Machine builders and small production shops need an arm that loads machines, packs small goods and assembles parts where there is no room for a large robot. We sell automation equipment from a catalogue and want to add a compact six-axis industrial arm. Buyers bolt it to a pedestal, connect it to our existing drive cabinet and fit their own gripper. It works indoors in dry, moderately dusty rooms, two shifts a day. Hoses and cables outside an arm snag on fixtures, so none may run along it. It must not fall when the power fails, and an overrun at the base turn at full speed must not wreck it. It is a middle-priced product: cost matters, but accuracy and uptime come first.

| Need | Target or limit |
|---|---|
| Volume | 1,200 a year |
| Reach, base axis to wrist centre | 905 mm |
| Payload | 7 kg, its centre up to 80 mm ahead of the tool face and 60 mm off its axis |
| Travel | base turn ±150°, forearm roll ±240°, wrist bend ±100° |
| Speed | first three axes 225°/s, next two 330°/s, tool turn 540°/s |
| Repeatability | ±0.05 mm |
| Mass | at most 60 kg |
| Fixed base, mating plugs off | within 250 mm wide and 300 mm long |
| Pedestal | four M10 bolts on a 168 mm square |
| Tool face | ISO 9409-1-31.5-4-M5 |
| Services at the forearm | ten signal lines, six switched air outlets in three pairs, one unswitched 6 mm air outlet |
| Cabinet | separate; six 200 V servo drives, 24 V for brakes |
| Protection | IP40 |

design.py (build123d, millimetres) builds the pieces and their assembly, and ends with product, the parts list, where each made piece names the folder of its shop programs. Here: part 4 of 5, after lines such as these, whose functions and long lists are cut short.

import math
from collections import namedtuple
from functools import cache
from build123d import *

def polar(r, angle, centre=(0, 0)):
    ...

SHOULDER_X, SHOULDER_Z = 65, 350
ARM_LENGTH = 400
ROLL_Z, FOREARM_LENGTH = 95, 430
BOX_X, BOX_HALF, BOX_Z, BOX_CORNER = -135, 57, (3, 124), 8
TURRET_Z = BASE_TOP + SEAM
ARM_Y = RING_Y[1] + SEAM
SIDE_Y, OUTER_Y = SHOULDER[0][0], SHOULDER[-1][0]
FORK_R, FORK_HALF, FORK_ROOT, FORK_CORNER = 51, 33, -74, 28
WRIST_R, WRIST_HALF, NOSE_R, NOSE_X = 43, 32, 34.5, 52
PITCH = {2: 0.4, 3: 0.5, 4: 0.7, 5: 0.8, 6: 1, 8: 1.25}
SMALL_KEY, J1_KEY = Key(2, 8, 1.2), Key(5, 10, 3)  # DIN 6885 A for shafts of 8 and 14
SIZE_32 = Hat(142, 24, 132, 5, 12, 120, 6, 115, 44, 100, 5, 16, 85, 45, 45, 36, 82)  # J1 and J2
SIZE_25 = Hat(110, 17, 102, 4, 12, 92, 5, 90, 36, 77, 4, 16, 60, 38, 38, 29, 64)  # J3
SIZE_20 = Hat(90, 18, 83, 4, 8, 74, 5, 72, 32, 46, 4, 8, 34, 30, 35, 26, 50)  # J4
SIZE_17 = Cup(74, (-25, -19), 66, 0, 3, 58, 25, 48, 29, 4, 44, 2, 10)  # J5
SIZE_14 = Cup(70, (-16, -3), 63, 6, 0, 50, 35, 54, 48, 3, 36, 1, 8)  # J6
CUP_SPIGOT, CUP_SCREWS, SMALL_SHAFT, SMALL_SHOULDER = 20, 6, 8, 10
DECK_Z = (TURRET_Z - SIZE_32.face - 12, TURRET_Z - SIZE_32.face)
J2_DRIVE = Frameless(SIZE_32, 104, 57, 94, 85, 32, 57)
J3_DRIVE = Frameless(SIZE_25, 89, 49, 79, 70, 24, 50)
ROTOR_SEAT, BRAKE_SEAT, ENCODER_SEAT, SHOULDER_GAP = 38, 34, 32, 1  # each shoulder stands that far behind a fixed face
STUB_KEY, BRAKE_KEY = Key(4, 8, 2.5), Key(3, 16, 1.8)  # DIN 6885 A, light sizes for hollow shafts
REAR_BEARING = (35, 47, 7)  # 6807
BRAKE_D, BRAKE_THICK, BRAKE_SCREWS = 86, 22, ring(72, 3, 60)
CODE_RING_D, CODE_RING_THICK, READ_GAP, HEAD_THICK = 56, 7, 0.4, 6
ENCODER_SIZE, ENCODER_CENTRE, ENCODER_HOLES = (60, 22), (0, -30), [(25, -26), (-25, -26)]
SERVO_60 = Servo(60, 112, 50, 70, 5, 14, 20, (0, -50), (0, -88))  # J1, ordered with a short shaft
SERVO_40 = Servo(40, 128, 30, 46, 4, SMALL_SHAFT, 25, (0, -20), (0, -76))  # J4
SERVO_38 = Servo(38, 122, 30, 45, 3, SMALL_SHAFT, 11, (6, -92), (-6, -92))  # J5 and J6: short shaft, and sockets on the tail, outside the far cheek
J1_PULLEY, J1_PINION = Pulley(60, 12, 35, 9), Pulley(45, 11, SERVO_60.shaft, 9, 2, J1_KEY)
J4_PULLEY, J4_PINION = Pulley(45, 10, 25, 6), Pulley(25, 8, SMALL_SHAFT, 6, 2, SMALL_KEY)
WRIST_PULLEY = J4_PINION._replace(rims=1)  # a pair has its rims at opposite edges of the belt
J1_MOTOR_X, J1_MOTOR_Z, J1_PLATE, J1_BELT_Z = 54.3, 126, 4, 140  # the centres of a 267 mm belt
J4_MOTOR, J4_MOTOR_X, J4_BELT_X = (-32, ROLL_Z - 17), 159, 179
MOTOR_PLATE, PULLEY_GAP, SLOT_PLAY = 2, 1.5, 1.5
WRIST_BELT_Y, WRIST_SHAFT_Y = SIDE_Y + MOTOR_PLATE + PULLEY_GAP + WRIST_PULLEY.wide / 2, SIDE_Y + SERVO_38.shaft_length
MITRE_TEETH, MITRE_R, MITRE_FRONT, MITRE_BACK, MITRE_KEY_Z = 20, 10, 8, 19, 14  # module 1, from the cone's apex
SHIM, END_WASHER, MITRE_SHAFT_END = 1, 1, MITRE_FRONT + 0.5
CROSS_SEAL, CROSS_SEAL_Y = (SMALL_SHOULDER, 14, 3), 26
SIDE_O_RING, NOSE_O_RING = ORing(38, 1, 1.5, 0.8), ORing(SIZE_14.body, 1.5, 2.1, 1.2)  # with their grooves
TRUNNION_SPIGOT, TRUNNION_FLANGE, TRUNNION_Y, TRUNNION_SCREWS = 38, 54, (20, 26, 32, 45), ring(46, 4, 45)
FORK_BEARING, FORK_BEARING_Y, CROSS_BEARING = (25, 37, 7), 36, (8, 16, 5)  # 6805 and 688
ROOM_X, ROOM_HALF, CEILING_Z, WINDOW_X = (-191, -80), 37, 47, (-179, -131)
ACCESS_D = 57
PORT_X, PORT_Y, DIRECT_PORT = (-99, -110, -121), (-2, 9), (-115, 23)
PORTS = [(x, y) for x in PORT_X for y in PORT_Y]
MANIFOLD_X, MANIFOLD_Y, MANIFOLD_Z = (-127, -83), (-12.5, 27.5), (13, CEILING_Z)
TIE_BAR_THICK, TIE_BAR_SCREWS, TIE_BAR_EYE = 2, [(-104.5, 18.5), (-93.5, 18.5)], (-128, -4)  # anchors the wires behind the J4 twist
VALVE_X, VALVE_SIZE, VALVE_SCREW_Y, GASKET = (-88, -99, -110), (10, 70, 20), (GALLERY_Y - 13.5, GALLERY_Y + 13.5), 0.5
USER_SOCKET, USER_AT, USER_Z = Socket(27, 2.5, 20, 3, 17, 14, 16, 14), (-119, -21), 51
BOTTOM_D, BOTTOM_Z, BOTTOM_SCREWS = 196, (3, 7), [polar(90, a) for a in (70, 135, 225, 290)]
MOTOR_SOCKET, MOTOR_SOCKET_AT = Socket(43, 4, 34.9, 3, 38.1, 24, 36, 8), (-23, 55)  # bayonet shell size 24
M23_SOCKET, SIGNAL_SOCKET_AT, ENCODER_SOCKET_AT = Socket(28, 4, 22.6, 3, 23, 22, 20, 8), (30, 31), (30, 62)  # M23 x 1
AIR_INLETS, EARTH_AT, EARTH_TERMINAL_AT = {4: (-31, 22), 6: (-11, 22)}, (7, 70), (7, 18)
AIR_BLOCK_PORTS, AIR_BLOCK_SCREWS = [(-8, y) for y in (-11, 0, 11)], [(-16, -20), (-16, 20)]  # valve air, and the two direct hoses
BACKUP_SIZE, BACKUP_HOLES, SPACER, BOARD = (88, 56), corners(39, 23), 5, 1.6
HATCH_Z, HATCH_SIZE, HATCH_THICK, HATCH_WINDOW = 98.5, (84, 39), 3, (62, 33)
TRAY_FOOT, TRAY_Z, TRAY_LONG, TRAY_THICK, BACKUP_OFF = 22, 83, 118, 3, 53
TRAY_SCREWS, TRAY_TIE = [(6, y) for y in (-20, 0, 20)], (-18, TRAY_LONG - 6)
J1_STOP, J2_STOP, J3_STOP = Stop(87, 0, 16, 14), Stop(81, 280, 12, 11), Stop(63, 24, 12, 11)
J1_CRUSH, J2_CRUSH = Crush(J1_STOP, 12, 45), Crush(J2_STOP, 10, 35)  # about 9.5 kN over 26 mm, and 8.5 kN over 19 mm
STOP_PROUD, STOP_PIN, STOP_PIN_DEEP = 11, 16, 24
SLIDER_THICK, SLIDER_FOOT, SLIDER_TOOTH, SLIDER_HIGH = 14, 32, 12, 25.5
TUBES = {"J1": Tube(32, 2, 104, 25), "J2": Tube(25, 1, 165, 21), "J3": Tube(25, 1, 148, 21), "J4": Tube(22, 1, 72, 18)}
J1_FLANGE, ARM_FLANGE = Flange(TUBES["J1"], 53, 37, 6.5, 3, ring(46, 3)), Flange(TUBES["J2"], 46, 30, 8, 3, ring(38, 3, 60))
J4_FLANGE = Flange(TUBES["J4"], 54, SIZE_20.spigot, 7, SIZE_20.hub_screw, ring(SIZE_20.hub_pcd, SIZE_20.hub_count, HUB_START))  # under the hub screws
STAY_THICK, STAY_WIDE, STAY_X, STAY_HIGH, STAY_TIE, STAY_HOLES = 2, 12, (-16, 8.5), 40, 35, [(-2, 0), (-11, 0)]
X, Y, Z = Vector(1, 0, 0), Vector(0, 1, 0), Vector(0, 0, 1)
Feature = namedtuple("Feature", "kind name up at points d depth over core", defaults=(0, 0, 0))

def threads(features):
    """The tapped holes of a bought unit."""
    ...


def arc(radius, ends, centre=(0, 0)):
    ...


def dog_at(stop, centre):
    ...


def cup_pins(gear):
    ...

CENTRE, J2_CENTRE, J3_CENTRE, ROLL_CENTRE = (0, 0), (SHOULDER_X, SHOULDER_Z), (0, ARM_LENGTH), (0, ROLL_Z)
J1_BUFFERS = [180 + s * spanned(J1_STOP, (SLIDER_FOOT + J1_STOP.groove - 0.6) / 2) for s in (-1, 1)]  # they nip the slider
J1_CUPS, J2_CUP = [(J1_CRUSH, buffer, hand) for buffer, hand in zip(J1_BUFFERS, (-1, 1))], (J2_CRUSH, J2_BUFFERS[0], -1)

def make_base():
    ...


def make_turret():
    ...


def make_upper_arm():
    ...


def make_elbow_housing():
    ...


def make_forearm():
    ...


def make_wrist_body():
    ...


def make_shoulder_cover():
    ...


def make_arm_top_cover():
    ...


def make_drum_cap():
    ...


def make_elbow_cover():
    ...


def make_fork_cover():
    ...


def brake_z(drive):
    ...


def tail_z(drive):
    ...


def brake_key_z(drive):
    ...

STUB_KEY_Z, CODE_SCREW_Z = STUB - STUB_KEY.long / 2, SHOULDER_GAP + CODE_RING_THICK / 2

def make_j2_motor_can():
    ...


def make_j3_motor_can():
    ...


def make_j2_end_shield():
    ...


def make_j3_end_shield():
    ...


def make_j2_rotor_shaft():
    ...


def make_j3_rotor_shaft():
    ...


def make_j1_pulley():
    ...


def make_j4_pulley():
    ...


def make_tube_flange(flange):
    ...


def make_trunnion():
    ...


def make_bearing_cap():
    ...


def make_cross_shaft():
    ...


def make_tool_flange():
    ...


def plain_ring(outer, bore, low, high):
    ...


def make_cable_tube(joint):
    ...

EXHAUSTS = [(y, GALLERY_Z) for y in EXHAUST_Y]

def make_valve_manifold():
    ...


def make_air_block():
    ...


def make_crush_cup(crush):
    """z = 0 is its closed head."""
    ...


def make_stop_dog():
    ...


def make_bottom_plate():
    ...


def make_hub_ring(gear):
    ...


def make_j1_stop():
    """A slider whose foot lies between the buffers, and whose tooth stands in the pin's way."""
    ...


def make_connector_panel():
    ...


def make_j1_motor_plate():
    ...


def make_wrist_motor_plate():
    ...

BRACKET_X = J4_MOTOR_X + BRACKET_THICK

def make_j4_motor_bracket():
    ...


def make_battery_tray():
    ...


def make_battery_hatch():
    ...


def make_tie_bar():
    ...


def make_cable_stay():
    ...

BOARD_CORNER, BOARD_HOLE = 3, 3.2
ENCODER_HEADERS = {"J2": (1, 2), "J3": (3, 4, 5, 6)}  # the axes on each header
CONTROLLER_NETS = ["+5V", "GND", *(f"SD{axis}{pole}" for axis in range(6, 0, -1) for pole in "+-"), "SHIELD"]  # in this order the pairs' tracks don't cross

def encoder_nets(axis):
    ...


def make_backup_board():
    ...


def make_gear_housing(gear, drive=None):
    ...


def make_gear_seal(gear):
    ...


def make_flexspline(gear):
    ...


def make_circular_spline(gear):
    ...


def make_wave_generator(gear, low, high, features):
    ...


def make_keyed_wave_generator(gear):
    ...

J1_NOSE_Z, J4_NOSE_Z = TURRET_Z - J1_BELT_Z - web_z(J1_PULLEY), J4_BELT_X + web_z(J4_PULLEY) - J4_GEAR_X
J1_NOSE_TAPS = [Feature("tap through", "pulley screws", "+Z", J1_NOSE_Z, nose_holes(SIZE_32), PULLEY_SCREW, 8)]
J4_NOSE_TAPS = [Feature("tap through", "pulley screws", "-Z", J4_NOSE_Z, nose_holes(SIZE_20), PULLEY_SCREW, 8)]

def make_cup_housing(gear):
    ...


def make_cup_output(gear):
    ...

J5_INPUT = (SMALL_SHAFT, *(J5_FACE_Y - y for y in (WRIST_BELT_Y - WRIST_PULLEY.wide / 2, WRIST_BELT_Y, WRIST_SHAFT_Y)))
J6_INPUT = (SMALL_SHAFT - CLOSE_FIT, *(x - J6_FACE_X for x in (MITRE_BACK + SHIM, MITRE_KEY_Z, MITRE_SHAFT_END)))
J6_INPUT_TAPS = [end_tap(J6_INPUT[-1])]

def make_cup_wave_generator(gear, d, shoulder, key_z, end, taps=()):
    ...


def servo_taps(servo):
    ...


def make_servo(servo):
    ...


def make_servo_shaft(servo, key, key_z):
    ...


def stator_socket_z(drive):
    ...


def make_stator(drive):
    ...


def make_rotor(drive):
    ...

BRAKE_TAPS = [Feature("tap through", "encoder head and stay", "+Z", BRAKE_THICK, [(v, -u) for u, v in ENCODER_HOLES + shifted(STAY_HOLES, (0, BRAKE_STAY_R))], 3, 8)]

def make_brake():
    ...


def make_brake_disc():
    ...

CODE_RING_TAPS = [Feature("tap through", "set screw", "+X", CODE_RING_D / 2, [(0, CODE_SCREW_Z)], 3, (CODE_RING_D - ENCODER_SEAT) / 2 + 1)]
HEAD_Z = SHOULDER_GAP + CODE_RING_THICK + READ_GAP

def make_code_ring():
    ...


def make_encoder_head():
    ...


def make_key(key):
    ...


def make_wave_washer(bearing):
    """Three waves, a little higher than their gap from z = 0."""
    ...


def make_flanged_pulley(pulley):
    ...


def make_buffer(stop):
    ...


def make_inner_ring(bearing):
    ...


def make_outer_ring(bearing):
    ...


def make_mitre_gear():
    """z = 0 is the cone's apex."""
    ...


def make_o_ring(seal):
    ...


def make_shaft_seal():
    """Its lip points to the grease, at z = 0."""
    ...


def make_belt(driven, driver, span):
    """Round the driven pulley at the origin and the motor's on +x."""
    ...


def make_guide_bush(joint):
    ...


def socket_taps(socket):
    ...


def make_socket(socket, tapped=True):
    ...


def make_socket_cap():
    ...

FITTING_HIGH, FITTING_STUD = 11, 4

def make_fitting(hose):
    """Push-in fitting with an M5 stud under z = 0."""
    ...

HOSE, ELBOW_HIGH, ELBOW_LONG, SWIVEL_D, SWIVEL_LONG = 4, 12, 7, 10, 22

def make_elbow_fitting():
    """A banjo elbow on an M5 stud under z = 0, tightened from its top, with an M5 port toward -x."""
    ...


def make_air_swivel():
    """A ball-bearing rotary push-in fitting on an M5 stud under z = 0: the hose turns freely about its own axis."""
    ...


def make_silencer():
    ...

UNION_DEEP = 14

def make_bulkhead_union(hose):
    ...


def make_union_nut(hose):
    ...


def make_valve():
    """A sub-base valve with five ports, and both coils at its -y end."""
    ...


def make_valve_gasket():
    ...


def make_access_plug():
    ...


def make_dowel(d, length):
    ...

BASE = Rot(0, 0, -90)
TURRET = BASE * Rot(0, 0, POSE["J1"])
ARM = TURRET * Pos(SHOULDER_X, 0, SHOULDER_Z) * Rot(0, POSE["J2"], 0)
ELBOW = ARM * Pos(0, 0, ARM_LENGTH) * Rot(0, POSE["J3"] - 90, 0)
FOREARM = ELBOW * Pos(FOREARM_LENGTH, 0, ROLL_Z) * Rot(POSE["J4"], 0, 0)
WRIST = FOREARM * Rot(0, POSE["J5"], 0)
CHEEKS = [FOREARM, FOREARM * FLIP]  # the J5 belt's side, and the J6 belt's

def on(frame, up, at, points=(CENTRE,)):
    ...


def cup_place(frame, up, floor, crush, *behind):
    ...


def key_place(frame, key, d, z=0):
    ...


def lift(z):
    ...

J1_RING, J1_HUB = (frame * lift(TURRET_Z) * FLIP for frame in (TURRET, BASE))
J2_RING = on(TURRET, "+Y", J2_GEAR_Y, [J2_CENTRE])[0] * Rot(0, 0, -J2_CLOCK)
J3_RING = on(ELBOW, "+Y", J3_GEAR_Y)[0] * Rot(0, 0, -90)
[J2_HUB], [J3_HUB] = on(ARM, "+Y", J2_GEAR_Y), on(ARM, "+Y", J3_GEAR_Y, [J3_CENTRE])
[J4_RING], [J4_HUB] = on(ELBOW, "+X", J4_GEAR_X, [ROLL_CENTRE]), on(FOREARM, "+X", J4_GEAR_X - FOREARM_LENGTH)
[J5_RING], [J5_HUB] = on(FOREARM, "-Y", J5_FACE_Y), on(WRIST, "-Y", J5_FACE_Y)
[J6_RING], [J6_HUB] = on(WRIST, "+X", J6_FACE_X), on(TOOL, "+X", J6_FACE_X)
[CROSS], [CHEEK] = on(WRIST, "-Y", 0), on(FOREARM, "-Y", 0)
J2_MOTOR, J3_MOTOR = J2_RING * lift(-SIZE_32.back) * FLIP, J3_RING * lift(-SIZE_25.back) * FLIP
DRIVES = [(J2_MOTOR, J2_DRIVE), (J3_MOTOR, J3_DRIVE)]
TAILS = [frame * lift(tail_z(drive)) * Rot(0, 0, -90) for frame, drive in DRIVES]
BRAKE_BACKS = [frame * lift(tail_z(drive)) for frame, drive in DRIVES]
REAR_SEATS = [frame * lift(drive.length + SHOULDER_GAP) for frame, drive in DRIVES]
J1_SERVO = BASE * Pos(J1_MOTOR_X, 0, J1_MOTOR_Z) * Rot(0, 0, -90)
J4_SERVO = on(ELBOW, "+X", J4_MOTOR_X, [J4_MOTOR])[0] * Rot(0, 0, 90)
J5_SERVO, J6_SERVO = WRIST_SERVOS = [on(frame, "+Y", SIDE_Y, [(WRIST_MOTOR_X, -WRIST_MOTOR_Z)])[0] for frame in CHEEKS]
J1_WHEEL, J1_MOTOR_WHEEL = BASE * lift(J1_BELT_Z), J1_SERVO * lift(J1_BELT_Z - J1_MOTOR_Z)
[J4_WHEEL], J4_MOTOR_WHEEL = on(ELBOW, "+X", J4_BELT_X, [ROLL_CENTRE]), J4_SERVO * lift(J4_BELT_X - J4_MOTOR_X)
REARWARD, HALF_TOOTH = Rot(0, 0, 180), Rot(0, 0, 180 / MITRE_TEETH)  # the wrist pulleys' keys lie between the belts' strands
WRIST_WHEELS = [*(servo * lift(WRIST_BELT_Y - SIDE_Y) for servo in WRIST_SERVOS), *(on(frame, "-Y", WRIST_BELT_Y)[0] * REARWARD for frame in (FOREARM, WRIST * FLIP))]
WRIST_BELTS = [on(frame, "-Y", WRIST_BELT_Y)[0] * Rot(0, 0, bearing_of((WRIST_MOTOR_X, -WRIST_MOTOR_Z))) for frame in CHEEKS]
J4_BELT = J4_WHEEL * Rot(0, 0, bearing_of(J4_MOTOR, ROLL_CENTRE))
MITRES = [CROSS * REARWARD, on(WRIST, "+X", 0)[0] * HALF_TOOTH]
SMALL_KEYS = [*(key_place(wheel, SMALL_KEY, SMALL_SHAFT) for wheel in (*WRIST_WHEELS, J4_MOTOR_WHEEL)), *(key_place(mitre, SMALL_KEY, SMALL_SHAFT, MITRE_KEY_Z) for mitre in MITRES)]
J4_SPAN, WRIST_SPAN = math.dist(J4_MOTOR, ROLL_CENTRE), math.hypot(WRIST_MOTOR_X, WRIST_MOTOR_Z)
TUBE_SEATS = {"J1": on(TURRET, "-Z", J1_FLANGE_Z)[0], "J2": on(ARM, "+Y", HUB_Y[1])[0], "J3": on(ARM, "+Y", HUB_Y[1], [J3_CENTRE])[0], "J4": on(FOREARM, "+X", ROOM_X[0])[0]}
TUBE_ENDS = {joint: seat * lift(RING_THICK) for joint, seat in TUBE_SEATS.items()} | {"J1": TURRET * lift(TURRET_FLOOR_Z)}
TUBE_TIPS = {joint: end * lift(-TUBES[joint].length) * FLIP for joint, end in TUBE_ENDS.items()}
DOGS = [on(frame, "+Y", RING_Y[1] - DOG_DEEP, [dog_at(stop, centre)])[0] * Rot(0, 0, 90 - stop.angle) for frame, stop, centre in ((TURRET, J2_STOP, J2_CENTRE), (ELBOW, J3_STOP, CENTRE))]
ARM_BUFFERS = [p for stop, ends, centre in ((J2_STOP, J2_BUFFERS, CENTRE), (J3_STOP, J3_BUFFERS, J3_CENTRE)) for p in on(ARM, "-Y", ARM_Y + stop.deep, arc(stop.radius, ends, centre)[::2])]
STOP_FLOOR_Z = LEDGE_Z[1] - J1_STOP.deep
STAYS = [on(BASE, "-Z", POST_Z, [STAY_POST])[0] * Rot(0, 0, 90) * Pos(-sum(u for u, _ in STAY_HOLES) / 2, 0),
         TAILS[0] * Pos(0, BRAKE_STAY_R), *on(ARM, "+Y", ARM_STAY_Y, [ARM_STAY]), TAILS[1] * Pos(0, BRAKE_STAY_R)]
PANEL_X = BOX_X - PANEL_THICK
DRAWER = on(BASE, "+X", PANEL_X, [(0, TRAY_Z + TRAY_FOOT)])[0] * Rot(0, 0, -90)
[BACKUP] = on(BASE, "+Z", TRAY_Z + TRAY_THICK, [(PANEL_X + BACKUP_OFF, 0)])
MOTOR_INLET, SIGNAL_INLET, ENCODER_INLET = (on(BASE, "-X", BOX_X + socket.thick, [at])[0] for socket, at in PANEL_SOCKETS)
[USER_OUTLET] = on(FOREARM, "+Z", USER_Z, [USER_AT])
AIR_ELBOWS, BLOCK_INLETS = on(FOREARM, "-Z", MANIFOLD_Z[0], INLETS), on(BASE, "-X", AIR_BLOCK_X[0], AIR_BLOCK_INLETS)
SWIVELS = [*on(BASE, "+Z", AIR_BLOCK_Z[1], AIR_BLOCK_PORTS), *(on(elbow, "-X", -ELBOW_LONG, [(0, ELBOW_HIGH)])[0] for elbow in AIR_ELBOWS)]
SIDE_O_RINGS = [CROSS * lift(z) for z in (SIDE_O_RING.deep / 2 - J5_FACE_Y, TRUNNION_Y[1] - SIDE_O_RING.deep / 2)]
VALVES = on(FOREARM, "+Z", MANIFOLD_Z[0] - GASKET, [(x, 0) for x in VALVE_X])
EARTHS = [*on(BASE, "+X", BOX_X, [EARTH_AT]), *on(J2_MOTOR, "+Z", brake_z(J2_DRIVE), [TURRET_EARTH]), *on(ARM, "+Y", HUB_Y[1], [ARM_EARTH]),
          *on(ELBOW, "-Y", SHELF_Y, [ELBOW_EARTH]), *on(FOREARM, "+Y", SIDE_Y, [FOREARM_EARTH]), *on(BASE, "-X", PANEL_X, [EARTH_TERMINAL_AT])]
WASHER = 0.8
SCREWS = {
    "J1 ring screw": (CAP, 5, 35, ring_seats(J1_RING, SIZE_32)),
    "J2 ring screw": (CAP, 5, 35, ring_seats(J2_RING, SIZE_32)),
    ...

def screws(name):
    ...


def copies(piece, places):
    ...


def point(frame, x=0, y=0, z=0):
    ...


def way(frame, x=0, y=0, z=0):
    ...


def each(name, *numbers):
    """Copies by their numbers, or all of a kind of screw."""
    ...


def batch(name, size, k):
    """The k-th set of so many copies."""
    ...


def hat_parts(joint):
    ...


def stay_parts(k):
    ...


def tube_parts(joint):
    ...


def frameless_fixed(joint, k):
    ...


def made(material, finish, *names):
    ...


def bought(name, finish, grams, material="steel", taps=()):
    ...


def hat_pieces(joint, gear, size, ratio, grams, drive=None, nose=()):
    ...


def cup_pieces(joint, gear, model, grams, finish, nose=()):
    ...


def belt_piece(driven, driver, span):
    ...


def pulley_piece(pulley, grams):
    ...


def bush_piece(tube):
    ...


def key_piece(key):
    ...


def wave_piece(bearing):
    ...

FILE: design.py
def m5_fitting(name, grams, ports=()):
    return {**bought(name, "nickel", grams, "brass"), "threads": stud_thread(True, 5, PITCH[5], 0, -FITTING_STUD)["threads"] + threads(ports)}


def stud_thread(male, d, pitch, start, end):
    return {"threads": [{"male": male, "d": d, "pitch": pitch, "from": [0, 0, start], "to": [0, 0, end]}]}


# ---------------------------------------------------------------- Wiring
# The controller's cabinet holds the fuses, the drivers and the stop circuit, which cuts the 200 V and the brakes' 24 V.
# The panel and every link from the turret to the forearm have an earth screw and wire of their own, and the panel has an earth terminal outside.
# All wires are insulated for 600 V, as they share one bundle.
# The harness is made and tested on the bench with its panel, and drawn in through the base's rear window: its plugs pass the tubes one by one.
# Only loose, greased single wires, thin screened pairs and three hoses cross the joints, and no bush grips them; PTFE tape lies under each tie.
# The hoses pass by the ties below J1 and beyond J4, and end on those axes in rotary fittings, so that neither joint twists them.
#   Rail    Source                            Load                                             Way from the motor socket, 13 A a contact
#   200 V   servo amplifiers 1 to 6           J2: 4.4 A, peak 13                               U, V, W, PE in AWG18, plug with 13 A contacts
#                                             J1, J3: 2.6 A, peak 5 and 8                            U, V, W, PE in AWG20, 9 A plugs
#                                             J4: 1.5 A, peak 5; J5, J6: 0.9 A, peak 3         U, V, W, PE in AWG24, 5 A plugs
#   24 V    brake outputs 1 to 6              six brakes, 0.4 A each                           two wires in AWG26
#   Rail    Source                            Load                                             Way from the encoder socket
#   5 V     encoder supply                    six encoders, 0.08 A each                        to the backup board, then two wires in AWG28 each
#   RS-485  one port on each amplifier        its encoder, ended at both ends                  a screened pair each; the drains go to the cabinet's earth
#   3.6 V   two cells on the backup board     turn counters, 0.05 mA each                      a wire in AWG28 each
#   Rail    Source                            Load                                             Way from the signal socket
#   24 V    hand outputs 1 to 6               three double valves, 0.02 A a coil               three wires in AWG28
#   24 V    the user's inputs and outputs     the tool, 0.5 A a line                           ten wires in AWG28 to the user socket
MOTOR_AMPS, MOTOR_GAUGES, CONTACT_AMPS = (2.6, 4.4, 2.6, 1.5, 0.9, 0.9), (20, 18, 20, 24, 24, 24), 13
PHASES, BRAKE_LEADS = {"U": "red", "V": "white", "W": "black", "PE": "green-yellow"}, {"BK+": "orange", "BK-": "blue"}
ENCODER_COLOURS, PAIR_PINS, PAIR_D, USER_LINES = ("red", "black", "blue", "violet", "orange", "green"), (3, 4, 6), 1.6, 10  # pin 6 takes the pair's drain
WIRE = "PTFE flex 600 V"
LEAD_MOUNT = (45, -32, 122)  # an adhesive tie mount under the elbow's roof, away from the J4 motor's heat
J1_FORK, J4_FORK = (-2, 0, 92), (-184, 0, 0)  # where the hoses part from the wires; nothing binds them there


def plug(copy, kind, frame, at, out, row=Y, **more):
    return {"on": copy, "by": kind, "at": point(frame, *at), "out": way(frame, *out), "row": way(frame, *row), **more}


def harness_ends():
    tail = lambda name, copy, kind, frame, socket, **more: plug(copy, kind, frame, (0, 0, -socket.deep), -Z, drawn=name, **more)
    ends = {"motor socket": tail("Motor socket-1", "Connector panel-1", "heavy-duty 48", MOTOR_INLET, MOTOR_SOCKET, amps=CONTACT_AMPS, mm2=1.5),
            "signal socket": tail("Signal socket-1", "Connector panel-1", "M23 19", SIGNAL_INLET, M23_SOCKET),
            "encoder socket": tail("Encoder socket-1", "Connector panel-1", "M23 17", ENCODER_INLET, M23_SOCKET),
            # The user socket's wired insert clips into its shell.
            "user socket": tail("User socket-1", "Forearm-1", "M17 10", USER_OUTLET, USER_SOCKET, fitted_in_place=True),
            # Each lug lies on its washer, under the screw's head
            "earth": plug("Earth screw-1", "ring M4", EARTHS[0], (), -Y, Z), "forearm earth": plug("Earth screw-2", "ring M4", EARTHS[4], (), -X, Z),
            "turret earth": plug("Earth bonding screw-1", "ring M4", EARTHS[1], (), X, Z), "arm earth": plug("Earth bonding screw-2", "ring M4", EARTHS[2], (), -Y, Z),
            "elbow earth": plug("Earth bonding screw-3", "ring M4", EARTHS[3], (), -X, Z),
            "controller": {"board": "Backup board-1", "ref": "J1"}, **{f"header {ref}": {"board": "Backup board-1", "ref": ref} for ref in ENCODER_HEADERS}}
    for k, swivel in enumerate(SWIVELS, 1):
        ends[f"swivel {k}"] = plug(f"Air swivel-{k}", "fitting", swivel, (0, 0, SWIVEL_LONG), Z, **({"after": "Bottom plate screw-1"} if k <= len(AIR_BLOCK_PORTS) else {}))
    keyed = {"keyed": "coloured housings"}
    for axis, copy, frame, servo in ((1, "J1 motor-1", J1_SERVO, SERVO_60), (4, "J4 motor-1", J4_SERVO, SERVO_40), (5, "Wrist motor-1", J5_SERVO, SERVO_38), (6, "Wrist motor-2", J6_SERVO, SERVO_38)):
        row, late = (Y, {"after": "Wrist plate screw-6"}) if axis > 4 else (Z, {})
        ends[f"J{axis} power"] = plug(copy, "Mini-Fit 2x3" if axis == 1 else "Micro-Fit 2x3", frame, (servo.frame / 2, *servo.power), X, row, **keyed, **late)
        ends[f"J{axis} encoder"] = plug(copy, "JST GH 6", frame, (servo.frame / 2, *servo.encoder), X, row, **keyed, **late)
    for k, (frame, drive) in enumerate(DRIVES, 1):
        rating = {"amps": CONTACT_AMPS} if drive is J2_DRIVE else {}  # high-current crimp contacts
        ends[f"J{k + 1} power"] = plug(f"J{k + 1} stator-1", "Mini-Fit 2x2", frame, (drive.can / 2 - 0.5, 0, stator_socket_z(drive)), X, **keyed, **rating)
        ends[f"J{k + 1} brake"] = plug(f"Brake-{k}", "JST PH 2", frame, (BRAKE_D / 2, 0, tail_z(drive) - 8), X, **keyed)
        ends[f"J{k + 1} encoder"] = plug(f"Encoder head-{k}", "JST GH 6", TAILS[k - 1], (ENCODER_HOLES[0][0], ENCODER_CENTRE[1] + ENCODER_SIZE[1] / 2, HEAD_Z + HEAD_THICK / 2), Y, X, **keyed)
    for k, valve in enumerate(VALVES, 1):
        ends[f"valve {k}"] = plug(f"Valve-{k}", "JST PH 3", valve, (0, -17, -VALVE_SIZE[2]), -Z, **keyed)
    return ends


# from, free length, to, and where the fitter leads it in a link's frame
UNDER_ELBOWS = [(-113, -8, -21), (-118, 14, -18), (-122, 31, -8)]
RUNS = [
    # These two have the slack to swing the panel 100 mm clear.
    ("motor socket", 230, "stay 1", BASE, [(-90, -15, 56), (-62, 14, 60), (-38, 4, 62), (-44, -28, 66), (-64, -50, 78), (-52, -66, 97)]),
    ("signal socket", 245, "stay 1", BASE, [(-80, 34, 38), (-44, 26, 46), (-42, -16, 50), (-66, -44, 64), (-56, -64, 91)]),
    ("motor socket", 70, "earth", BASE, [(-108, -14, 46), (-120, 5, 40)]),
    # These two let the battery drawer come right out.
    ("encoder socket", 170, "tray", BASE, [(-70, 22, 70), (-28, -10, 66), (-11, -19, 78)]),
    ("tray", 175, "stay 1", BASE, [(-11, -28, 80), (-16, -40, 54), (-38, -54, 42), (-54, -62, 64), (-46, -69, 89)]),
    ("controller", 100, "tray", BASE, [(-96, -24, 112), (-62, -26, 104)]), ("header J2", 86, "tray", BASE, [(-78, -16, 122), (-54, -14, 110)]), ("header J3", 63, "tray", BASE, [(-58, -20, 116)]),
    ("stay 1", 105, "J1 power", BASE, [(25, -70, 94), (50, -58, 80)]), ("stay 1", 135, "J1 encoder", BASE, [(20, -74, 86), (48, -66, 50)]),
    ("stay 1", 215, "J1 fork", BASE, [(10, -68, 86), (18, -62, 55), (12, -47, 27), (8, -20, 22), (6, -2, 48)]),
    *((f"swivel {k}", 47, "J1 fork", BASE, []) for k in (1, 2, 3)),
    ("J1 fork", 330, "stay 2", TURRET, [(0, 0, 130), (0, 0, 180), (0, 0, 235), (2, -16, 272), (22, -64, 284)]),
    ("stay 2", 125, "J2 power", J2_MOTOR, [(62, 10, 108), (78, 10, 60)]), ("stay 2", 95, "turret earth", J2_MOTOR, [(60, -10, 108), (72, -22, 82)]), ("stay 2", 70, "J2 brake", J2_MOTOR, [(58, 2, 104)]),
    ("stay 2", 67, "J2 encoder", TURRET, []),
    ("stay 2", 312, "stay 3", TURRET, [(61, -79, 343), *((SHOULDER_X, y, SHOULDER_Z) for y in (-47, 30, 100)), (70, 130, 365)]),
    ("stay 3", 87, "arm earth", ARM, [(22, 122, 35)]),
    # The J3 run is free over the whole length of the upper arm.
    ("stay 3", 565, "stay 4", ARM, [(18, 130, 200), (4, 134, 345), (0, 128, 385), *((0, y, ARM_LENGTH) for y in (100, 30, -32)), (2, -61, 408)]),
    ("stay 4", 127, "J3 encoder", ELBOW, [(20, -58, 60), (42, -48, 40), (34, -48, 10)]), ("stay 4", 73, "J3 brake", ELBOW, [(-4, -47, 60)]), ("stay 4", 118, "J3 power", ELBOW, [(4, -47, 64), (8, -5, 70)]),
    ("stay 4", 114, "J4 leads", ELBOW, [(2, -48, 72), (16, -36, 102)]), ("J4 leads", 56, "J4 encoder", ELBOW, []), ("J4 leads", 55, "elbow earth", ELBOW, []),
    ("J4 leads", 110, "J4 power", ELBOW, [(90, -32, 134), (125, -32, 132)]),
    # The J4 run winds once round the J3 motor, and then lies on its axis as far as the wrist motors.
    ("stay 4", 668, "J4 fork", ELBOW, [*((x, -64 + 7 * k, z) for k, (x, z) in enumerate(polar(59, 60 - 35 * k) for k in range(9))), (-14, -2, 78), (28, 0, ROLL_Z), (100, 0, ROLL_Z), (165, 0, ROLL_Z)]),
    *(("J4 fork", length, f"swivel {k}", FOREARM, []) for k, length in enumerate((33, 38, 40), 4)),
    ("J4 fork", 65, "tie bar", FOREARM, [(-150, -17, 1)]),
    ("tie bar", 105, "J5 power", FOREARM, [(-113, -22, -24), (-112, -40, -32)]), ("tie bar", 100, "J5 encoder", FOREARM, [(-115, -25, -17), (-114, -41, -20)]),
    ("tie bar", 145, "J6 power", FOREARM, [*UNDER_ELBOWS, (-118, 41, 6), (-111, 47, 22)]), ("tie bar", 128, "J6 encoder", FOREARM, [*UNDER_ELBOWS, (-117, 41, -1), (-112, 48, 10)]),
    ("tie bar", 98, "forearm earth", FOREARM, [*UNDER_ELBOWS, (-118, 38, 3)]), ("tie bar", 80, "user socket", FOREARM, [(-119, -27, -13), (-121, -33, 0), (-120, -24, 16)]),
    *(("tie bar", 80 - 10 * k, f"valve {k}", FOREARM, [(x - 9, -18, -27)]) for k, x in enumerate(VALVE_X, 1)),
]
COVERS = {("stay 2", "stay 3"): "braid", ("stay 3", "stay 4"): "braid", ("stay 4", "J4 leads"): "braid", ("encoder socket", "tray"): "twisted", ("controller", "tray"): "twisted",
          **{(start, "stay 1"): "braid" for start in ("motor socket", "signal socket", "tray")}}


def harness():
    holds = {f"stay {k}": {"tie": f"Cable stay-{k}", "at": point(stay, z=STAY_TIE), "along": way(stay, y=1)} for k, stay in enumerate(STAYS, 1)}
    holds["tray"] = {"tie": "Battery tray-1", "at": point(DRAWER, TRAY_FOOT - TRAY_THICK - 4, *TRAY_TIE), "along": way(DRAWER, z=1), "after": "Board screw-1"}
    holds["tie bar"] = {"tie": "Tie bar-1", "at": point(FOREARM, TIE_BAR_EYE[0], MANIFOLD_Y[0] - TIE_BAR_THICK - 4, TIE_BAR_EYE[1]), "along": way(FOREARM, 3, 0, -2)}
    holds["J1 fork"] = {"at": point(BASE, *J1_FORK), "along": way(BASE, z=1)}
    holds["J4 fork"] = {"at": point(FOREARM, *J4_FORK), "along": way(FOREARM, x=1)}
    holds["J4 leads"] = {"by": "tape", "on": "Elbow housing-1", "at": point(ELBOW, *LEAD_MOUNT), "along": way(ELBOW, 2, 0, 1)}
    wires, cables = [], []
    socket = lambda: f"motor socket.{len(wires) + 1}"
    for axis, (amps, gauge) in enumerate(zip(MOTOR_AMPS, MOTOR_GAUGES), 1):
        for pin, (net, colour) in enumerate(PHASES.items(), 1):
            wires.append([net if net == "PE" else f"{net}{axis}", socket(), f"J{axis} power.{pin}", f"AWG{gauge} {WIRE} {colour}", amps * (net != "PE")])
        for pin, (net, colour) in enumerate(BRAKE_LEADS.items(), 1):
            wires.append([f"{net}{axis}", socket(), f"J{axis} brake.{pin}" if axis in (2, 3) else f"J{axis} power.{pin + 4}", f"AWG26 {WIRE} {colour}", 0.4])
    for end, gauge in (("earth", 16), ("turret earth", 18), ("arm earth", 20), ("elbow earth", 20), ("forearm earth", 20)):
        wires.append(["PE", socket(), f"{end}.1", f"AWG{gauge} {WIRE} green-yellow"])
    for pin, (net, colour) in enumerate(zip(CONTROLLER_NETS, (*ENCODER_COLOURS[:2], *ENCODER_COLOURS[2:4] * 6, ENCODER_COLOURS[-1])), 1):
        wires.append([net, f"encoder socket.{pin}", f"controller.{pin}", f"AWG26 {WIRE} {colour}", 0.5 if pin < 3 else 0.03])
    for ref, axes in ENCODER_HEADERS.items():
        for k, axis in enumerate(axes):
            header, encoder, leads = f"header {ref}", f"J{axis} encoder", list(zip(range(1, 7), encoder_nets(axis), ENCODER_COLOURS))
            wires += [[net, f"{header}.{6 * k + pin}", f"{encoder}.{pin}", f"AWG28 {WIRE} {colour}", 0.08] for pin, net, colour in leads if pin not in PAIR_PINS]
            cables.append({"kind": "2x0.08 screened twisted-pair robot cable, miniature thin-wall FEP, with drain", "d": PAIR_D, "from": header, "to": encoder,
                           "cores": [[net, str(6 * k + pin), str(pin), colour, 0.03] for pin, net, colour in leads if pin in PAIR_PINS]})
    wires += [[f"USER{pin}", f"signal socket.{pin}", f"user socket.{pin}", f"AWG28 {WIRE} grey", 0.5] for pin in range(1, USER_LINES + 1)]
    wires += [[f"VALVE{k}{coil}", f"signal socket.{USER_LINES + 3 * (k - 1) + pin}", f"valve {k}.{pin}", f"AWG28 {WIRE} brown", 0.02] for k in (1, 2, 3) for pin, coil in enumerate(("A", "COM", "B"), 1)]
    # The 6 mm line crosses the joints as two thin hoses.
    cables += [{"kind": "PU hose 4x2.5", "d": HOSE, "from": f"swivel {k}", "to": f"swivel {k + 3}"} for k in (1, 2, 3)]
    return {"name": "Arm", "after": "User socket screw-1", "ends": harness_ends(), "holds": holds, "wires": wires, "cables": cables,
            "runs": [{"via": [start, length, *(point(frame, *p) for p in points), end], **({"cover": COVERS[start, end]} if (start, end) in COVERS else {})}
                     for start, length, end, frame, points in RUNS]}


def inlet_hose(line, hose, bore, fitting, inlet, length, bow):
    """From the panel to the air block, bowed so that it can be released with the panel 50 mm off."""
    ends = {"panel": plug(f"{line} air union-1", "fitting", BASE, (PANEL_X + UNION_DEEP, *AIR_INLETS[hose]), X), "block": plug(fitting, "fitting", inlet, (0, 0, FITTING_HIGH), Z)}
    return {"name": f"{line} air", "after": "Bottom plate screw-1", "ends": ends, "runs": [["panel", length, point(BASE, *bow), "block"]],
            "cables": [{"kind": f"PU hose {hose}x{bore}", "d": hose, "from": "panel", "to": "block"}]}


if __name__ == "__main__":
    assembly = Compound(children=[
        BASE * make_base(),  # Base-1
        TURRET * make_turret(),  # Turret-1
        ARM * make_upper_arm(),  # Upper arm-1
        ELBOW * make_elbow_housing(),  # Elbow housing-1
        FOREARM * make_forearm(),  # Forearm-1
        WRIST * make_wrist_body(),  # Wrist body-1
        J6_HUB * make_tool_flange(),  # Tool flange-1
        TURRET * make_drum_cap(),  # Drum cap-1
        ARM * make_shoulder_cover(),  # Shoulder cover-1
        ARM * make_arm_top_cover(),  # Arm top cover-1
        ELBOW * make_elbow_cover(),  # Elbow cover-1
        *copies(make_fork_cover(), CHEEKS),  # Fork cover

        BASE * lift(BOTTOM_Z[0]) * make_bottom_plate(),  # Bottom plate-1
        on(BASE, "+X", PANEL_X)[0] * make_connector_panel(),  # Connector panel-1
        MOTOR_INLET * make_socket(MOTOR_SOCKET),  # Motor socket-1
        SIGNAL_INLET * make_socket(M23_SOCKET),  # Signal socket-1
        ENCODER_INLET * make_socket(M23_SOCKET),  # Encoder socket-1
        on(BASE, "-X", PANEL_X, [AIR_INLETS[4]])[0] * make_bulkhead_union(4),  # Valve air union-1
        on(BASE, "-X", PANEL_X, [AIR_INLETS[6]])[0] * make_bulkhead_union(6),  # Direct air union-1
        on(BASE, "+X", BOX_X, [AIR_INLETS[4]])[0] * make_union_nut(4),  # Valve air nut-1
        on(BASE, "+X", BOX_X, [AIR_INLETS[6]])[0] * make_union_nut(6),  # Direct air nut-1
        BASE * make_air_block(),  # Air block-1
        *copies(make_air_swivel(), SWIVELS),  # Air swivel
        *copies(plain_ring(8, 4.3, 0, WASHER), EARTHS),  # Earth washer
        on(BASE, "+X", PANEL_X - HATCH_THICK)[0] * make_battery_hatch(),  # Battery hatch-1
        DRAWER * make_battery_tray(),  # Battery tray-1
        BACKUP * lift(SPACER) * make_backup_board(),  # Backup board-1
        *copies(plain_ring(5.5, BOARD_HOLE, 0, SPACER), on(BACKUP, "+Z", 0, BACKUP_HOLES)),  # Spacer

        on(BASE, "+X", 0.7 - J1_STOP.radius - SLIDER_THICK / 2, [(0, STOP_FLOOR_Z)])[0] * make_j1_stop(),  # J1 stop-1
        *copies(make_buffer(J1_STOP), on(BASE, "+Z", STOP_FLOOR_Z, arc(J1_STOP.radius, J1_BUFFERS)[::2])),  # J1 buffer

        *copies(make_crush_cup(J1_CRUSH), [cup_place(BASE, "+Z", STOP_FLOOR_Z, *cup) for cup in J1_CUPS]),  # J1 crush cup
        cup_place(ARM, "-Y", ARM_Y + J2_STOP.deep, *J2_CUP) * make_crush_cup(J2_CRUSH),  # J2 crush cup-1
        on(TURRET, "+Z", TURRET_Z - STOP_PROUD, [dog_at(J1_STOP, CENTRE)])[0] * make_dowel(STOP_PIN, STOP_PIN_DEEP + STOP_PROUD),  # J1 stop pin-1
        *copies(make_stop_dog(), DOGS),  # Stop dog
        *copies(make_buffer(J2_STOP), ARM_BUFFERS),  # Arm buffer
        *copies(make_hub_ring(SIZE_32), [*on(BASE, "-Z", DECK_Z[0]), TUBE_SEATS["J2"]]),  # Large hub ring
        TUBE_SEATS["J3"] * make_hub_ring(SIZE_25),  # Small hub ring-1

        J1_RING * make_gear_housing(SIZE_32),  # J1 gear housing-1
        J1_RING * make_gear_seal(SIZE_32),  # J1 gear seal-1
        J1_RING * make_flexspline(SIZE_32),  # J1 flexspline-1
        J1_HUB * make_circular_spline(SIZE_32),  # J1 circular spline-1
        J1_HUB * make_wave_generator(SIZE_32, 1 - SIZE_32.back, J1_NOSE_Z, J1_NOSE_TAPS),  # J1 wave generator-1
        J1_WHEEL * make_j1_pulley(),  # J1 pulley-1
        J1_MOTOR_WHEEL * make_flanged_pulley(J1_PINION),  # J1 motor pulley-1
        J1_WHEEL * make_belt(J1_PULLEY, J1_PINION, J1_MOTOR_X),  # J1 belt-1
        BASE * lift(J1_MOTOR_Z) * make_j1_motor_plate(),  # J1 motor plate-1
        J1_SERVO * make_servo(SERVO_60),  # J1 motor-1
        J1_SERVO * make_servo_shaft(SERVO_60, J1_KEY, J1_BELT_Z - J1_MOTOR_Z),  # J1 motor shaft-1
        key_place(J1_MOTOR_WHEEL, J1_KEY, SERVO_60.shaft) * make_key(J1_KEY),  # J1 pulley key-1

        J2_RING * make_gear_housing(SIZE_32, J2_DRIVE),  # J2 gear housing-1
        J2_RING * make_gear_seal(SIZE_32),  # J2 gear seal-1
        J2_RING * make_flexspline(SIZE_32),  # J2 flexspline-1
        J2_HUB * make_circular_spline(SIZE_32),  # J2 circular spline-1
        J2_RING * make_keyed_wave_generator(SIZE_32),  # J2 wave generator-1
        J2_MOTOR * make_j2_rotor_shaft(),  # J2 rotor shaft-1
        J2_MOTOR * make_rotor(J2_DRIVE),  # J2 rotor-1
        J2_MOTOR * make_stator(J2_DRIVE),  # J2 stator-1
        J2_MOTOR * make_j2_motor_can(),  # J2 motor can-1
        J2_MOTOR * lift(J2_DRIVE.length) * make_j2_end_shield(),  # J2 end shield-1

        J3_RING * make_gear_housing(SIZE_25, J3_DRIVE),  # J3 gear housing-1
        J3_RING * make_gear_seal(SIZE_25),  # J3 gear seal-1
        J3_RING * make_flexspline(SIZE_25),  # J3 flexspline-1
        J3_HUB * make_circular_spline(SIZE_25),  # J3 circular spline-1
        J3_RING * make_keyed_wave_generator(SIZE_25),  # J3 wave generator-1
        J3_MOTOR * make_j3_rotor_shaft(),  # J3 rotor shaft-1
        J3_MOTOR * make_rotor(J3_DRIVE),  # J3 rotor-1
        J3_MOTOR * make_stator(J3_DRIVE),  # J3 stator-1
        J3_MOTOR * make_j3_motor_can(),  # J3 motor can-1
        J3_MOTOR * lift(J3_DRIVE.length) * make_j3_end_shield(),  # J3 end shield-1

        *copies(make_key(STUB_KEY), [key_place(frame, STUB_KEY, drive.gear.nose, STUB_KEY_Z) for frame, drive in DRIVES]),  # Shaft key
        *copies(make_key(BRAKE_KEY), [key_place(frame, BRAKE_KEY, BRAKE_SEAT, brake_key_z(drive)) for frame, drive in DRIVES]),  # Brake key
        *copies(make_inner_ring(REAR_BEARING), REAR_SEATS),  # Rear bearing inner
        *copies(make_outer_ring(REAR_BEARING), REAR_SEATS),  # Rear bearing outer
        *copies(make_wave_washer(REAR_BEARING), [seat * lift(REAR_BEARING[2]) for seat in REAR_SEATS]),  # Rear wave washer
        *copies(make_brake(), [frame * lift(brake_z(drive)) for frame, drive in DRIVES]),  # Brake
        *copies(make_brake_disc(), [frame * lift(brake_z(drive)) for frame, drive in DRIVES]),  # Brake disc
        *copies(make_code_ring(), BRAKE_BACKS),  # Code ring
        *copies(make_encoder_head(), TAILS),  # Encoder head

        J4_RING * make_gear_housing(SIZE_20),  # J4 gear housing-1
        J4_RING * make_gear_seal(SIZE_20),  # J4 gear seal-1
        J4_RING * make_flexspline(SIZE_20),  # J4 flexspline-1
        J4_HUB * make_circular_spline(SIZE_20),  # J4 circular spline-1
        J4_RING * make_wave_generator(SIZE_20, J4_NOSE_Z, SIZE_20.face + 2, J4_NOSE_TAPS),  # J4 wave generator-1
        J4_WHEEL * make_j4_pulley(),  # J4 pulley-1
        J4_MOTOR_WHEEL * make_flanged_pulley(J4_PINION),  # J4 motor pulley-1
        J4_BELT * make_belt(J4_PULLEY, J4_PINION, J4_SPAN),  # J4 belt-1
        on(ELBOW, "-X", BRACKET_X)[0] * make_j4_motor_bracket(),  # J4 motor bracket-1
        J4_SERVO * make_servo(SERVO_40),  # J4 motor-1
        J4_SERVO * make_servo_shaft(SERVO_40, SMALL_KEY, J4_BELT_X - J4_MOTOR_X),  # J4 motor shaft-1
        *copies(make_servo(SERVO_38), WRIST_SERVOS),  # Wrist motor
        *copies(make_servo_shaft(SERVO_38, SMALL_KEY, WRIST_BELT_Y - SIDE_Y), WRIST_SERVOS),  # Wrist motor shaft
        *copies(make_wrist_motor_plate(), WRIST_SERVOS),  # Wrist motor plate
        *copies(make_flanged_pulley(WRIST_PULLEY), WRIST_WHEELS),  # Wrist pulley
        *copies(make_key(SMALL_KEY), SMALL_KEYS),  # Hub key
        *copies(make_belt(WRIST_PULLEY, WRIST_PULLEY, WRIST_SPAN), WRIST_BELTS),  # Wrist belt

        J5_RING * make_cup_housing(SIZE_17),  # J5 gear housing-1
        J5_HUB * make_cup_output(SIZE_17),  # J5 flexspline-1
        J5_RING * REARWARD * make_cup_wave_generator(SIZE_17, *J5_INPUT),  # J5 wave generator-1
        CROSS * make_trunnion(),  # Trunnion-1
        CHEEK * make_bearing_cap(),  # Bearing cap-1
        CROSS * lift(FORK_BEARING_Y) * make_inner_ring(FORK_BEARING),  # Fork bearing inner-1
        CHEEK * lift(FORK_BEARING_Y) * make_outer_ring(FORK_BEARING),  # Fork bearing outer-1
        CHEEK * lift(FORK_BEARING_Y + FORK_BEARING[2]) * make_wave_washer(FORK_BEARING),  # Fork wave washer-1
        *copies(make_dowel(SIZE_17.hub_screw, SIZE_17.pin_long), on(J5_HUB, "+Z", -SIZE_17.pin_long / 2, cup_pins(SIZE_17))),  # J5 dowel
        *copies(make_dowel(SIZE_14.hub_screw, SIZE_14.pin_long), on(J6_HUB, "+Z", -SIZE_14.pin_long / 2, cup_pins(SIZE_14))),  # J6 dowel
        MITRES[0] * make_cross_shaft(),  # Cross shaft-1
        *copies(plain_ring(SMALL_SHOULDER, SMALL_SHAFT + 0.1, 0, SHIM), [mitre * lift(MITRE_BACK) for mitre in MITRES]),  # Shim
        *copies(plain_ring(SMALL_SHOULDER, 3.2, 0, END_WASHER), [mitre * lift(MITRE_FRONT - END_WASHER) for mitre in MITRES]),  # Mitre end washer
        CROSS * lift(CROSS_SEAL_Y) * make_shaft_seal(),  # Cross shaft seal-1
        *copies(make_o_ring(SIDE_O_RING), SIDE_O_RINGS),  # Side O-ring
        on(WRIST, "+X", NOSE_X - NOSE_O_RING.deep / 2)[0] * make_o_ring(NOSE_O_RING),  # Nose O-ring-1
        CROSS * lift(TRUNNION_Y[3]) * plain_ring(SMALL_SHOULDER, SMALL_SHAFT + 0.1, 0, PULLEY_GAP),  # Pulley spacer-1
        *copies(make_inner_ring(CROSS_BEARING), [CROSS * lift(z) for z in (TRUNNION_Y[0], TRUNNION_Y[3] - CROSS_BEARING[2])]),  # Cross bearing inner
        *copies(make_outer_ring(CROSS_BEARING), [CROSS * lift(z) for z in (TRUNNION_Y[0], TRUNNION_Y[3] - CROSS_BEARING[2])]),  # Cross bearing outer
        *copies(make_mitre_gear(), MITRES),  # Mitre gear
        J6_RING * make_cup_housing(SIZE_14),  # J6 gear housing-1
        J6_HUB * make_cup_output(SIZE_14),  # J6 flexspline-1
        J6_RING * HALF_TOOTH * make_cup_wave_generator(SIZE_14, *J6_INPUT, J6_INPUT_TAPS),  # J6 wave generator-1

        FOREARM * make_valve_manifold(),  # Valve manifold-1
        *copies(make_valve(), VALVES),  # Valve
        *copies(make_valve_gasket(), VALVES),  # Valve gasket
        *copies(make_silencer(), on(FOREARM, "-X", MANIFOLD_X[0], EXHAUSTS)),  # Silencer
        *copies(make_elbow_fitting(), AIR_ELBOWS),  # Air elbow
        on(FOREARM, "-Y", MANIFOLD_Y[0])[0] * make_tie_bar(),  # Tie bar-1
        *copies(make_fitting(4), [*on(FOREARM, "+Z", CEILING_Z, PORTS), BLOCK_INLETS[0]]),  # Port fitting
        *copies(make_fitting(6), [*on(FOREARM, "+Z", CEILING_Z, [DIRECT_PORT]), BLOCK_INLETS[1]]),  # Direct fitting
        USER_OUTLET * make_socket(USER_SOCKET, False),  # User socket-1
        USER_OUTLET * make_socket_cap(),  # Socket cap-1
        on(FOREARM, "+X", FORK_ROOT)[0] * make_access_plug(),  # Access plug-1

        TUBE_ENDS["J1"] * make_cable_tube("J1"),  # J1 cable tube-1
        TUBE_ENDS["J2"] * make_cable_tube("J2"),  # J2 cable tube-1
        TUBE_ENDS["J3"] * make_cable_tube("J3"),  # J3 cable tube-1
        TUBE_ENDS["J4"] * make_cable_tube("J4"),  # J4 cable tube-1
        TUBE_SEATS["J1"] * make_tube_flange(J1_FLANGE),  # J1 tube flange-1
        *copies(make_tube_flange(ARM_FLANGE), [TUBE_SEATS["J2"], TUBE_SEATS["J3"]]),  # Arm tube flange
        TUBE_SEATS["J4"] * make_tube_flange(J4_FLANGE),  # J4 tube flange-1
        *copies(make_guide_bush("J1"), [TUBE_ENDS["J1"], TUBE_TIPS["J1"]]),  # J1 guide bush
        *copies(make_guide_bush("J4"), [TUBE_ENDS["J4"], TUBE_TIPS["J4"]]),  # J4 guide bush
        *copies(make_guide_bush("J2"), [ends[joint] for ends in (TUBE_ENDS, TUBE_TIPS) for joint in ("J2", "J3")]),  # Arm guide bush
        *copies(make_cable_stay(), STAYS),  # Cable stay

        *screws("J1 ring screw"),  # J1 ring screw
        *screws("J2 ring screw"),  # J2 ring screw
        *screws("J3 ring screw"),  # J3 ring screw
        *screws("J4 ring screw"),  # J4 ring screw
        *screws("J5 ring screw"),  # J5 ring screw
        *screws("J6 ring screw"),  # J6 ring screw
        *screws("J1 hub screw"),  # J1 hub screw
        *screws("J2 hub screw"),  # J2 hub screw
        *screws("J3 hub screw"),  # J3 hub screw
        *screws("J4 hub screw"),  # J4 hub screw
        *screws("J5 hub screw"),  # J5 hub screw
        *screws("Tool flange screw"),  # Tool flange screw
        *screws("Trunnion screw"),  # Trunnion screw
        *screws("Bearing cap screw"),  # Bearing cap screw
        *screws("J2 tie screw"),  # J2 tie screw
        *screws("J3 tie screw"),  # J3 tie screw
        *screws("Brake screw"),  # Brake screw
        *screws("Code ring set screw"),  # Code ring set screw
        *screws("Encoder screw"),  # Encoder screw
        *screws("J1 tube screw"),  # J1 tube screw
        *screws("Arm tube screw"),  # Arm tube screw
        *screws("J1 pulley screw"),  # J1 pulley screw
        *screws("J4 pulley screw"),  # J4 pulley screw
        *screws("Mitre end screw"),  # Mitre end screw
        *screws("Grease plug"),  # Grease plug
        *screws("J1 motor screw"),  # J1 motor screw
        *screws("J1 plate screw"),  # J1 plate screw
        *screws("J4 motor screw"),  # J4 motor screw
        *screws("Wrist motor screw"),  # Wrist motor screw
        *screws("J4 bracket screw"),  # J4 bracket screw
        *screws("Wrist plate screw"),  # Wrist plate screw
        *screws("Stay screw"),  # Stay screw
        *screws("Board screw"),  # Board screw
        *screws("Valve screw"),  # Valve screw
        *screws("User socket screw"),  # User socket screw
        *screws("Socket screw"),  # Socket screw
        *screws("Hatch screw"),  # Hatch screw
        *screws("Earth screw"),  # Earth screw
        *screws("Earth bonding screw"),  # Earth bonding screw
        *screws("Tray screw"),  # Tray screw
        *screws("Air block screw"),  # Air block screw
        *screws("Tie bar screw"),  # Tie bar screw
        *screws("Manifold screw"),  # Manifold screw
        *screws("Gallery plug"),  # Gallery plug
        *screws("Panel screw"),  # Panel screw
        *screws("Bottom plate screw"),  # Bottom plate screw
        *screws("Dog screw"),  # Dog screw
        *screws("Drum cap screw"),  # Drum cap screw
        *screws("Shoulder cover screw"),  # Shoulder cover screw
        *screws("Top cover screw"),  # Top cover screw
        *screws("Elbow cover screw"),  # Elbow cover screw
        *screws("Fork cover screw"),  # Fork cover screw
        *screws("Plug screw"),  # Plug screw
        *screws("Eyebolt plug"),  # Eyebolt plug
    ])

    CAST, BAR, SHEET = "aluminium A356", "aluminium 6061-T6", "steel DC01"
    WHITE, RESIN = "#e6e7e1 paint", "#e6e7e1 plastic"
    SERVO_400, SERVO_150, SERVO_100 = (f"AC servo motor 200 V {watts} W with 24 V brake and 17-bit absolute encoder, shaft {servo.shaft} x {servo.shaft_length} with keyway, to order"
                                       for watts, servo in ((400, SERVO_60), (150, SERVO_40), (100, SERVO_38)))
    ENCODER = f"hollow 17-bit absolute kit encoder 5 V, bore {ENCODER_SEAT}, battery multi-turn, RS-485 at 2.5 Mbit/s as the servos'"
    VALVE = "5/2 double-solenoid sub-base air valve with gasket, 10 mm, 24 V 0.5 W"
    J2_KIT, J3_KIT = "frameless AC servo motor 85 x 32, 200 V 750 W, 2.4 Nm", "frameless AC servo motor 70 x 24, 200 V 400 W, 1.27 Nm"
    BRAKE = "spring-applied hollow brake 24 V 10 W, 4 Nm"
    product = {
        "name": "Six-axis industrial arm, 905 mm, 7 kg",
        "yearly": 1200,
        "pieces": {
            **made(CAST, "#3a5ca5 paint", "Base"),
            **made(CAST, WHITE, "Turret", "Upper arm", "Elbow housing", "Forearm", "Wrist body"),
            **made("ABS V0", RESIN, "Drum cap", "Shoulder cover", "Arm top cover", "Elbow cover", "Fork cover"),
            **made(SHEET, "zinc steel", "Wrist motor plate", "Cable stay", "Tie bar"),
            **made("mild steel S235", "zinc steel", "Bottom plate", "Connector panel", "Battery hatch", "Battery tray", "J1 motor plate"),
            **made("structural steel S355", "zinc steel", "J1 stop", "Large hub ring", "Small hub ring"),
            **made("aluminium 5052-H32", "aluminium", "J4 motor bracket"),
            **made(BAR, "aluminium", "J2 motor can", "J3 motor can", "J2 end shield", "J3 end shield", "J1 pulley", "J4 pulley", "Bearing cap", "Valve manifold", "Air block"),
            **made("aluminium 6063-T6", "aluminium", "J1 crush cup", "J2 crush cup"),
            **made("steel C45", "blackened steel", "J2 rotor shaft", "J3 rotor shaft", "Trunnion", "Cross shaft", "Tool flange", "Stop dog"),
            **made("stainless steel 304", "stainless steel", *(f"{joint} cable tube" for joint in TUBES), "J1 tube flange", "Arm tube flange", "J4 tube flange"),
            **made("FR4", "green plastic", "Backup board"),
            **hat_pieces("J1", SIZE_32, 32, 80, 4500, nose=J1_NOSE_TAPS), **hat_pieces("J2", SIZE_32, 32, 100, 4500, J2_DRIVE),
            **hat_pieces("J3", SIZE_25, 25, 100, 2100, J3_DRIVE), **hat_pieces("J4", SIZE_20, 20, 50, 1380, nose=J4_NOSE_TAPS),
            **cup_pieces("J5", SIZE_17, "size 17, 80:1", 560, "steel"), **cup_pieces("J6", SIZE_14, "size 14, 50:1", 620, "blackened steel", J6_INPUT_TAPS),
            "J1 motor": bought(SERVO_400, "black paint", 1400, taps=servo_taps(SERVO_60)), "J1 motor shaft": bought(SERVO_400, "steel", 300),
            "J4 motor": bought(SERVO_150, "black paint", 640, taps=servo_taps(SERVO_40)), "J4 motor shaft": bought(SERVO_150, "steel", 160),
            "Wrist motor": bought(SERVO_100, "black paint", 540, taps=servo_taps(SERVO_38)), "Wrist motor shaft": bought(SERVO_100, "steel", 140),
            "J2 stator": bought(J2_KIT, "copper", 690), "J2 rotor": bought(J2_KIT, "steel", 320),
            "J3 stator": bought(J3_KIT, "copper", 330), "J3 rotor": bought(J3_KIT, "steel", 135),
            "Brake": bought(BRAKE, "zinc steel", 600, taps=BRAKE_TAPS), "Brake disc": bought(BRAKE, "steel", 70),
            "Code ring": bought(ENCODER, "aluminium", 45, "aluminium", CODE_RING_TAPS), "Encoder head": bought(ENCODER, "black plastic", 15, "PBT-GF30"),
            "Shaft key": key_piece(STUB_KEY), "Brake key": key_piece(BRAKE_KEY), "Hub key": key_piece(SMALL_KEY), "J1 pulley key": key_piece(J1_KEY),
            "Rear wave washer": wave_piece(REAR_BEARING), "Fork wave washer": wave_piece(FORK_BEARING),
            "J1 motor pulley": pulley_piece(J1_PINION, 36), "J4 motor pulley": pulley_piece(J4_PINION, 8), "Wrist pulley": pulley_piece(WRIST_PULLEY, 7),
            **{f"{name} buffer": bought(f"urethane buffer {stop.groove} x {stop.deep - 1}, 90 Shore A", "black rubber", grams, "TPU") for name, stop, grams in (("J1", J1_STOP, 3), ("Arm", J2_STOP, 1.3))},
            **{f"Rear bearing {part}": bought("ball bearing 6807-2RS", "steel", 14) for part in ("inner", "outer")},
            **{f"Fork bearing {part}": bought("ball bearing 6805-2RS", "steel", 11) for part in ("inner", "outer")},
            **{f"Cross bearing {part}": bought("ball bearing 688-2RS", "steel", 2) for part in ("inner", "outer")},
            "Mitre gear": bought("hardened mitre gear, module 1, 20 teeth, bore 8 with keyway, run in SK-2 grease", "steel", 16),
            "Mitre end washer": bought(f"hardened washer 3.2 x {SMALL_SHOULDER} x {END_WASHER}", "steel", 0.6),
            "Cross shaft seal": bought("radial shaft seal G {} x {} x {}".format(*CROSS_SEAL), "black rubber", 0.5, "rubber NBR"),
            **{f"{name} O-ring": {"bought": f"ORING {seal.bore}x{seal.cord}", "material": "rubber NBR"} for name, seal in (("Side", SIDE_O_RING), ("Nose", NOSE_O_RING))},
            "J1 belt": belt_piece(J1_PULLEY, J1_PINION, J1_MOTOR_X), "J4 belt": belt_piece(J4_PULLEY, WRIST_PULLEY, J4_SPAN), "Wrist belt": belt_piece(WRIST_PULLEY, WRIST_PULLEY, WRIST_SPAN),
            **{f"{name} guide bush": bush_piece(TUBES[joint]) for name, joint in (("J1", "J1"), ("Arm", "J2"), ("J4", "J4"))},
            "Motor socket": bought(f"rear-mounted circular bayonet socket, shell 24, 48 size 16 crimp contacts for AWG26 to AWG16, 250 V {CONTACT_AMPS} A", "aluminium", 110, "aluminium", socket_taps(MOTOR_SOCKET)),
            **{f"{name} socket": bought(f"rear-mounted circular socket M23, {pins} contacts", "aluminium", 40, "aluminium", socket_taps(M23_SOCKET)) for name, pins in (("Signal", 19), ("Encoder", 17))},
            "User socket": bought("flanged circular socket M17, 10 contacts, with dust cap", "black paint", 20, "aluminium"),
            "Socket cap": bought("flanged circular socket M17, 10 contacts, with dust cap", "black rubber", 3, "rubber NBR"),
            **{f"{line} air union": {**bought(f"push-in bulkhead union {hose} mm", "nickel", 12, "brass"), **stud_thread(True, hose + 6, 1, 0, -UNION_DEEP)} for line, hose in (("Valve", 4), ("Direct", 6))},
            **{f"{line} air nut": {**bought(f"bulkhead lock nut M{hose + 6} x 1", "nickel", 3, "brass"), **stud_thread(False, hose + 6, 1, 4, 0)} for line, hose in (("Valve", 4), ("Direct", 6))},
            "Port fitting": m5_fitting("push-in fitting 4 mm, miniature, M5 with gasket", 3), "Direct fitting": m5_fitting("push-in fitting 6 mm, miniature, M5 with gasket", 4),
            "Air elbow": m5_fitting("banjo elbow M5 to M5, long, with gaskets", 6, [Feature("tap through", "port", "-X", -ELBOW_LONG, [(0, ELBOW_HIGH)], 5, 5.5)]),
            "Air swivel": m5_fitting("rotary push-in fitting 4 mm, straight, 500 rpm, M5 with gasket", 9), "Silencer": m5_fitting("flat sintered silencer M5", 1),
            "Valve": bought(VALVE, "grey plastic", 45, "PBT-GF30"), "Valve gasket": bought(VALVE, "black rubber", 0.2, "rubber NBR"),
            "Access plug": bought(f"snap-in blanking plug {ACCESS_D} mm", RESIN, 5, "LDPE"),
            "Spacer": bought(f"round spacer M3 x {SPACER}", "white plastic", 0.2, "PA6"),
            "Earth washer": bought("serrated lock washer DIN 6798 A 4.3", "zinc steel", 0.2), "Shim": bought("inner ring shim 8 x 10 x 1, picked in steps of 0.02", "steel", 0.2),
            "Pulley spacer": bought(f"inner ring spacer 8 x 10 x {PULLEY_GAP}", "steel", 0.3), "J1 stop pin": {"bought": f"ISO2338 {STOP_PIN}x{STOP_PIN_DEEP + STOP_PROUD}"},
            **{f"{joint} dowel": {"bought": f"ISO2338 {gear.hub_screw}x{gear.pin_long}"} for joint, gear in (("J5", SIZE_17), ("J6", SIZE_14))},
            **{name: {"bought": f"{standard} M{d}x{length}", "finish": "blackened steel"} for name, (standard, d, length, _) in SCREWS.items()},
        },
        "bodies": {
            "base": ["Base-1"],
            "turret": ["Turret-1", *hat_parts("J1")[:3], *each("J1 ring screw"), *tube_parts("J1"), *each("J1 tube screw"), "J1 stop pin-1", *frameless_fixed("J2", 1),
                       *stay_parts(2), "Earth washer-2", "Earth bonding screw-1", "Drum cap-1", *each("Drum cap screw")],
            "upper arm": ["Upper arm-1", "J2 circular spline-1", "J3 circular spline-1", "Large hub ring-2", "Small hub ring-1", *each("J2 hub screw"), *each("J3 hub screw"),
                          *tube_parts("J2"), *tube_parts("J3"), *each("Arm tube screw"), *batch("Arm buffer", 4, 1), "J2 crush cup-1", "Earth washer-3", "Earth bonding screw-2",
                          *stay_parts(3), "Shoulder cover-1", "Arm top cover-1", *each("Shoulder cover screw"), *each("Top cover screw")],
            "elbow": ["Elbow housing-1", *frameless_fixed("J3", 2), *stay_parts(4), *hat_parts("J4")[:3], *each("J4 ring screw"), "J4 motor-1", "J4 motor bracket-1", "J4 belt-1",
                      *each("J4 motor screw"), *each("J4 bracket screw"), "Earth washer-4", "Earth bonding screw-3", "Elbow cover-1", *each("Elbow cover screw"), "Plug screw-1", "Eyebolt plug-1"],
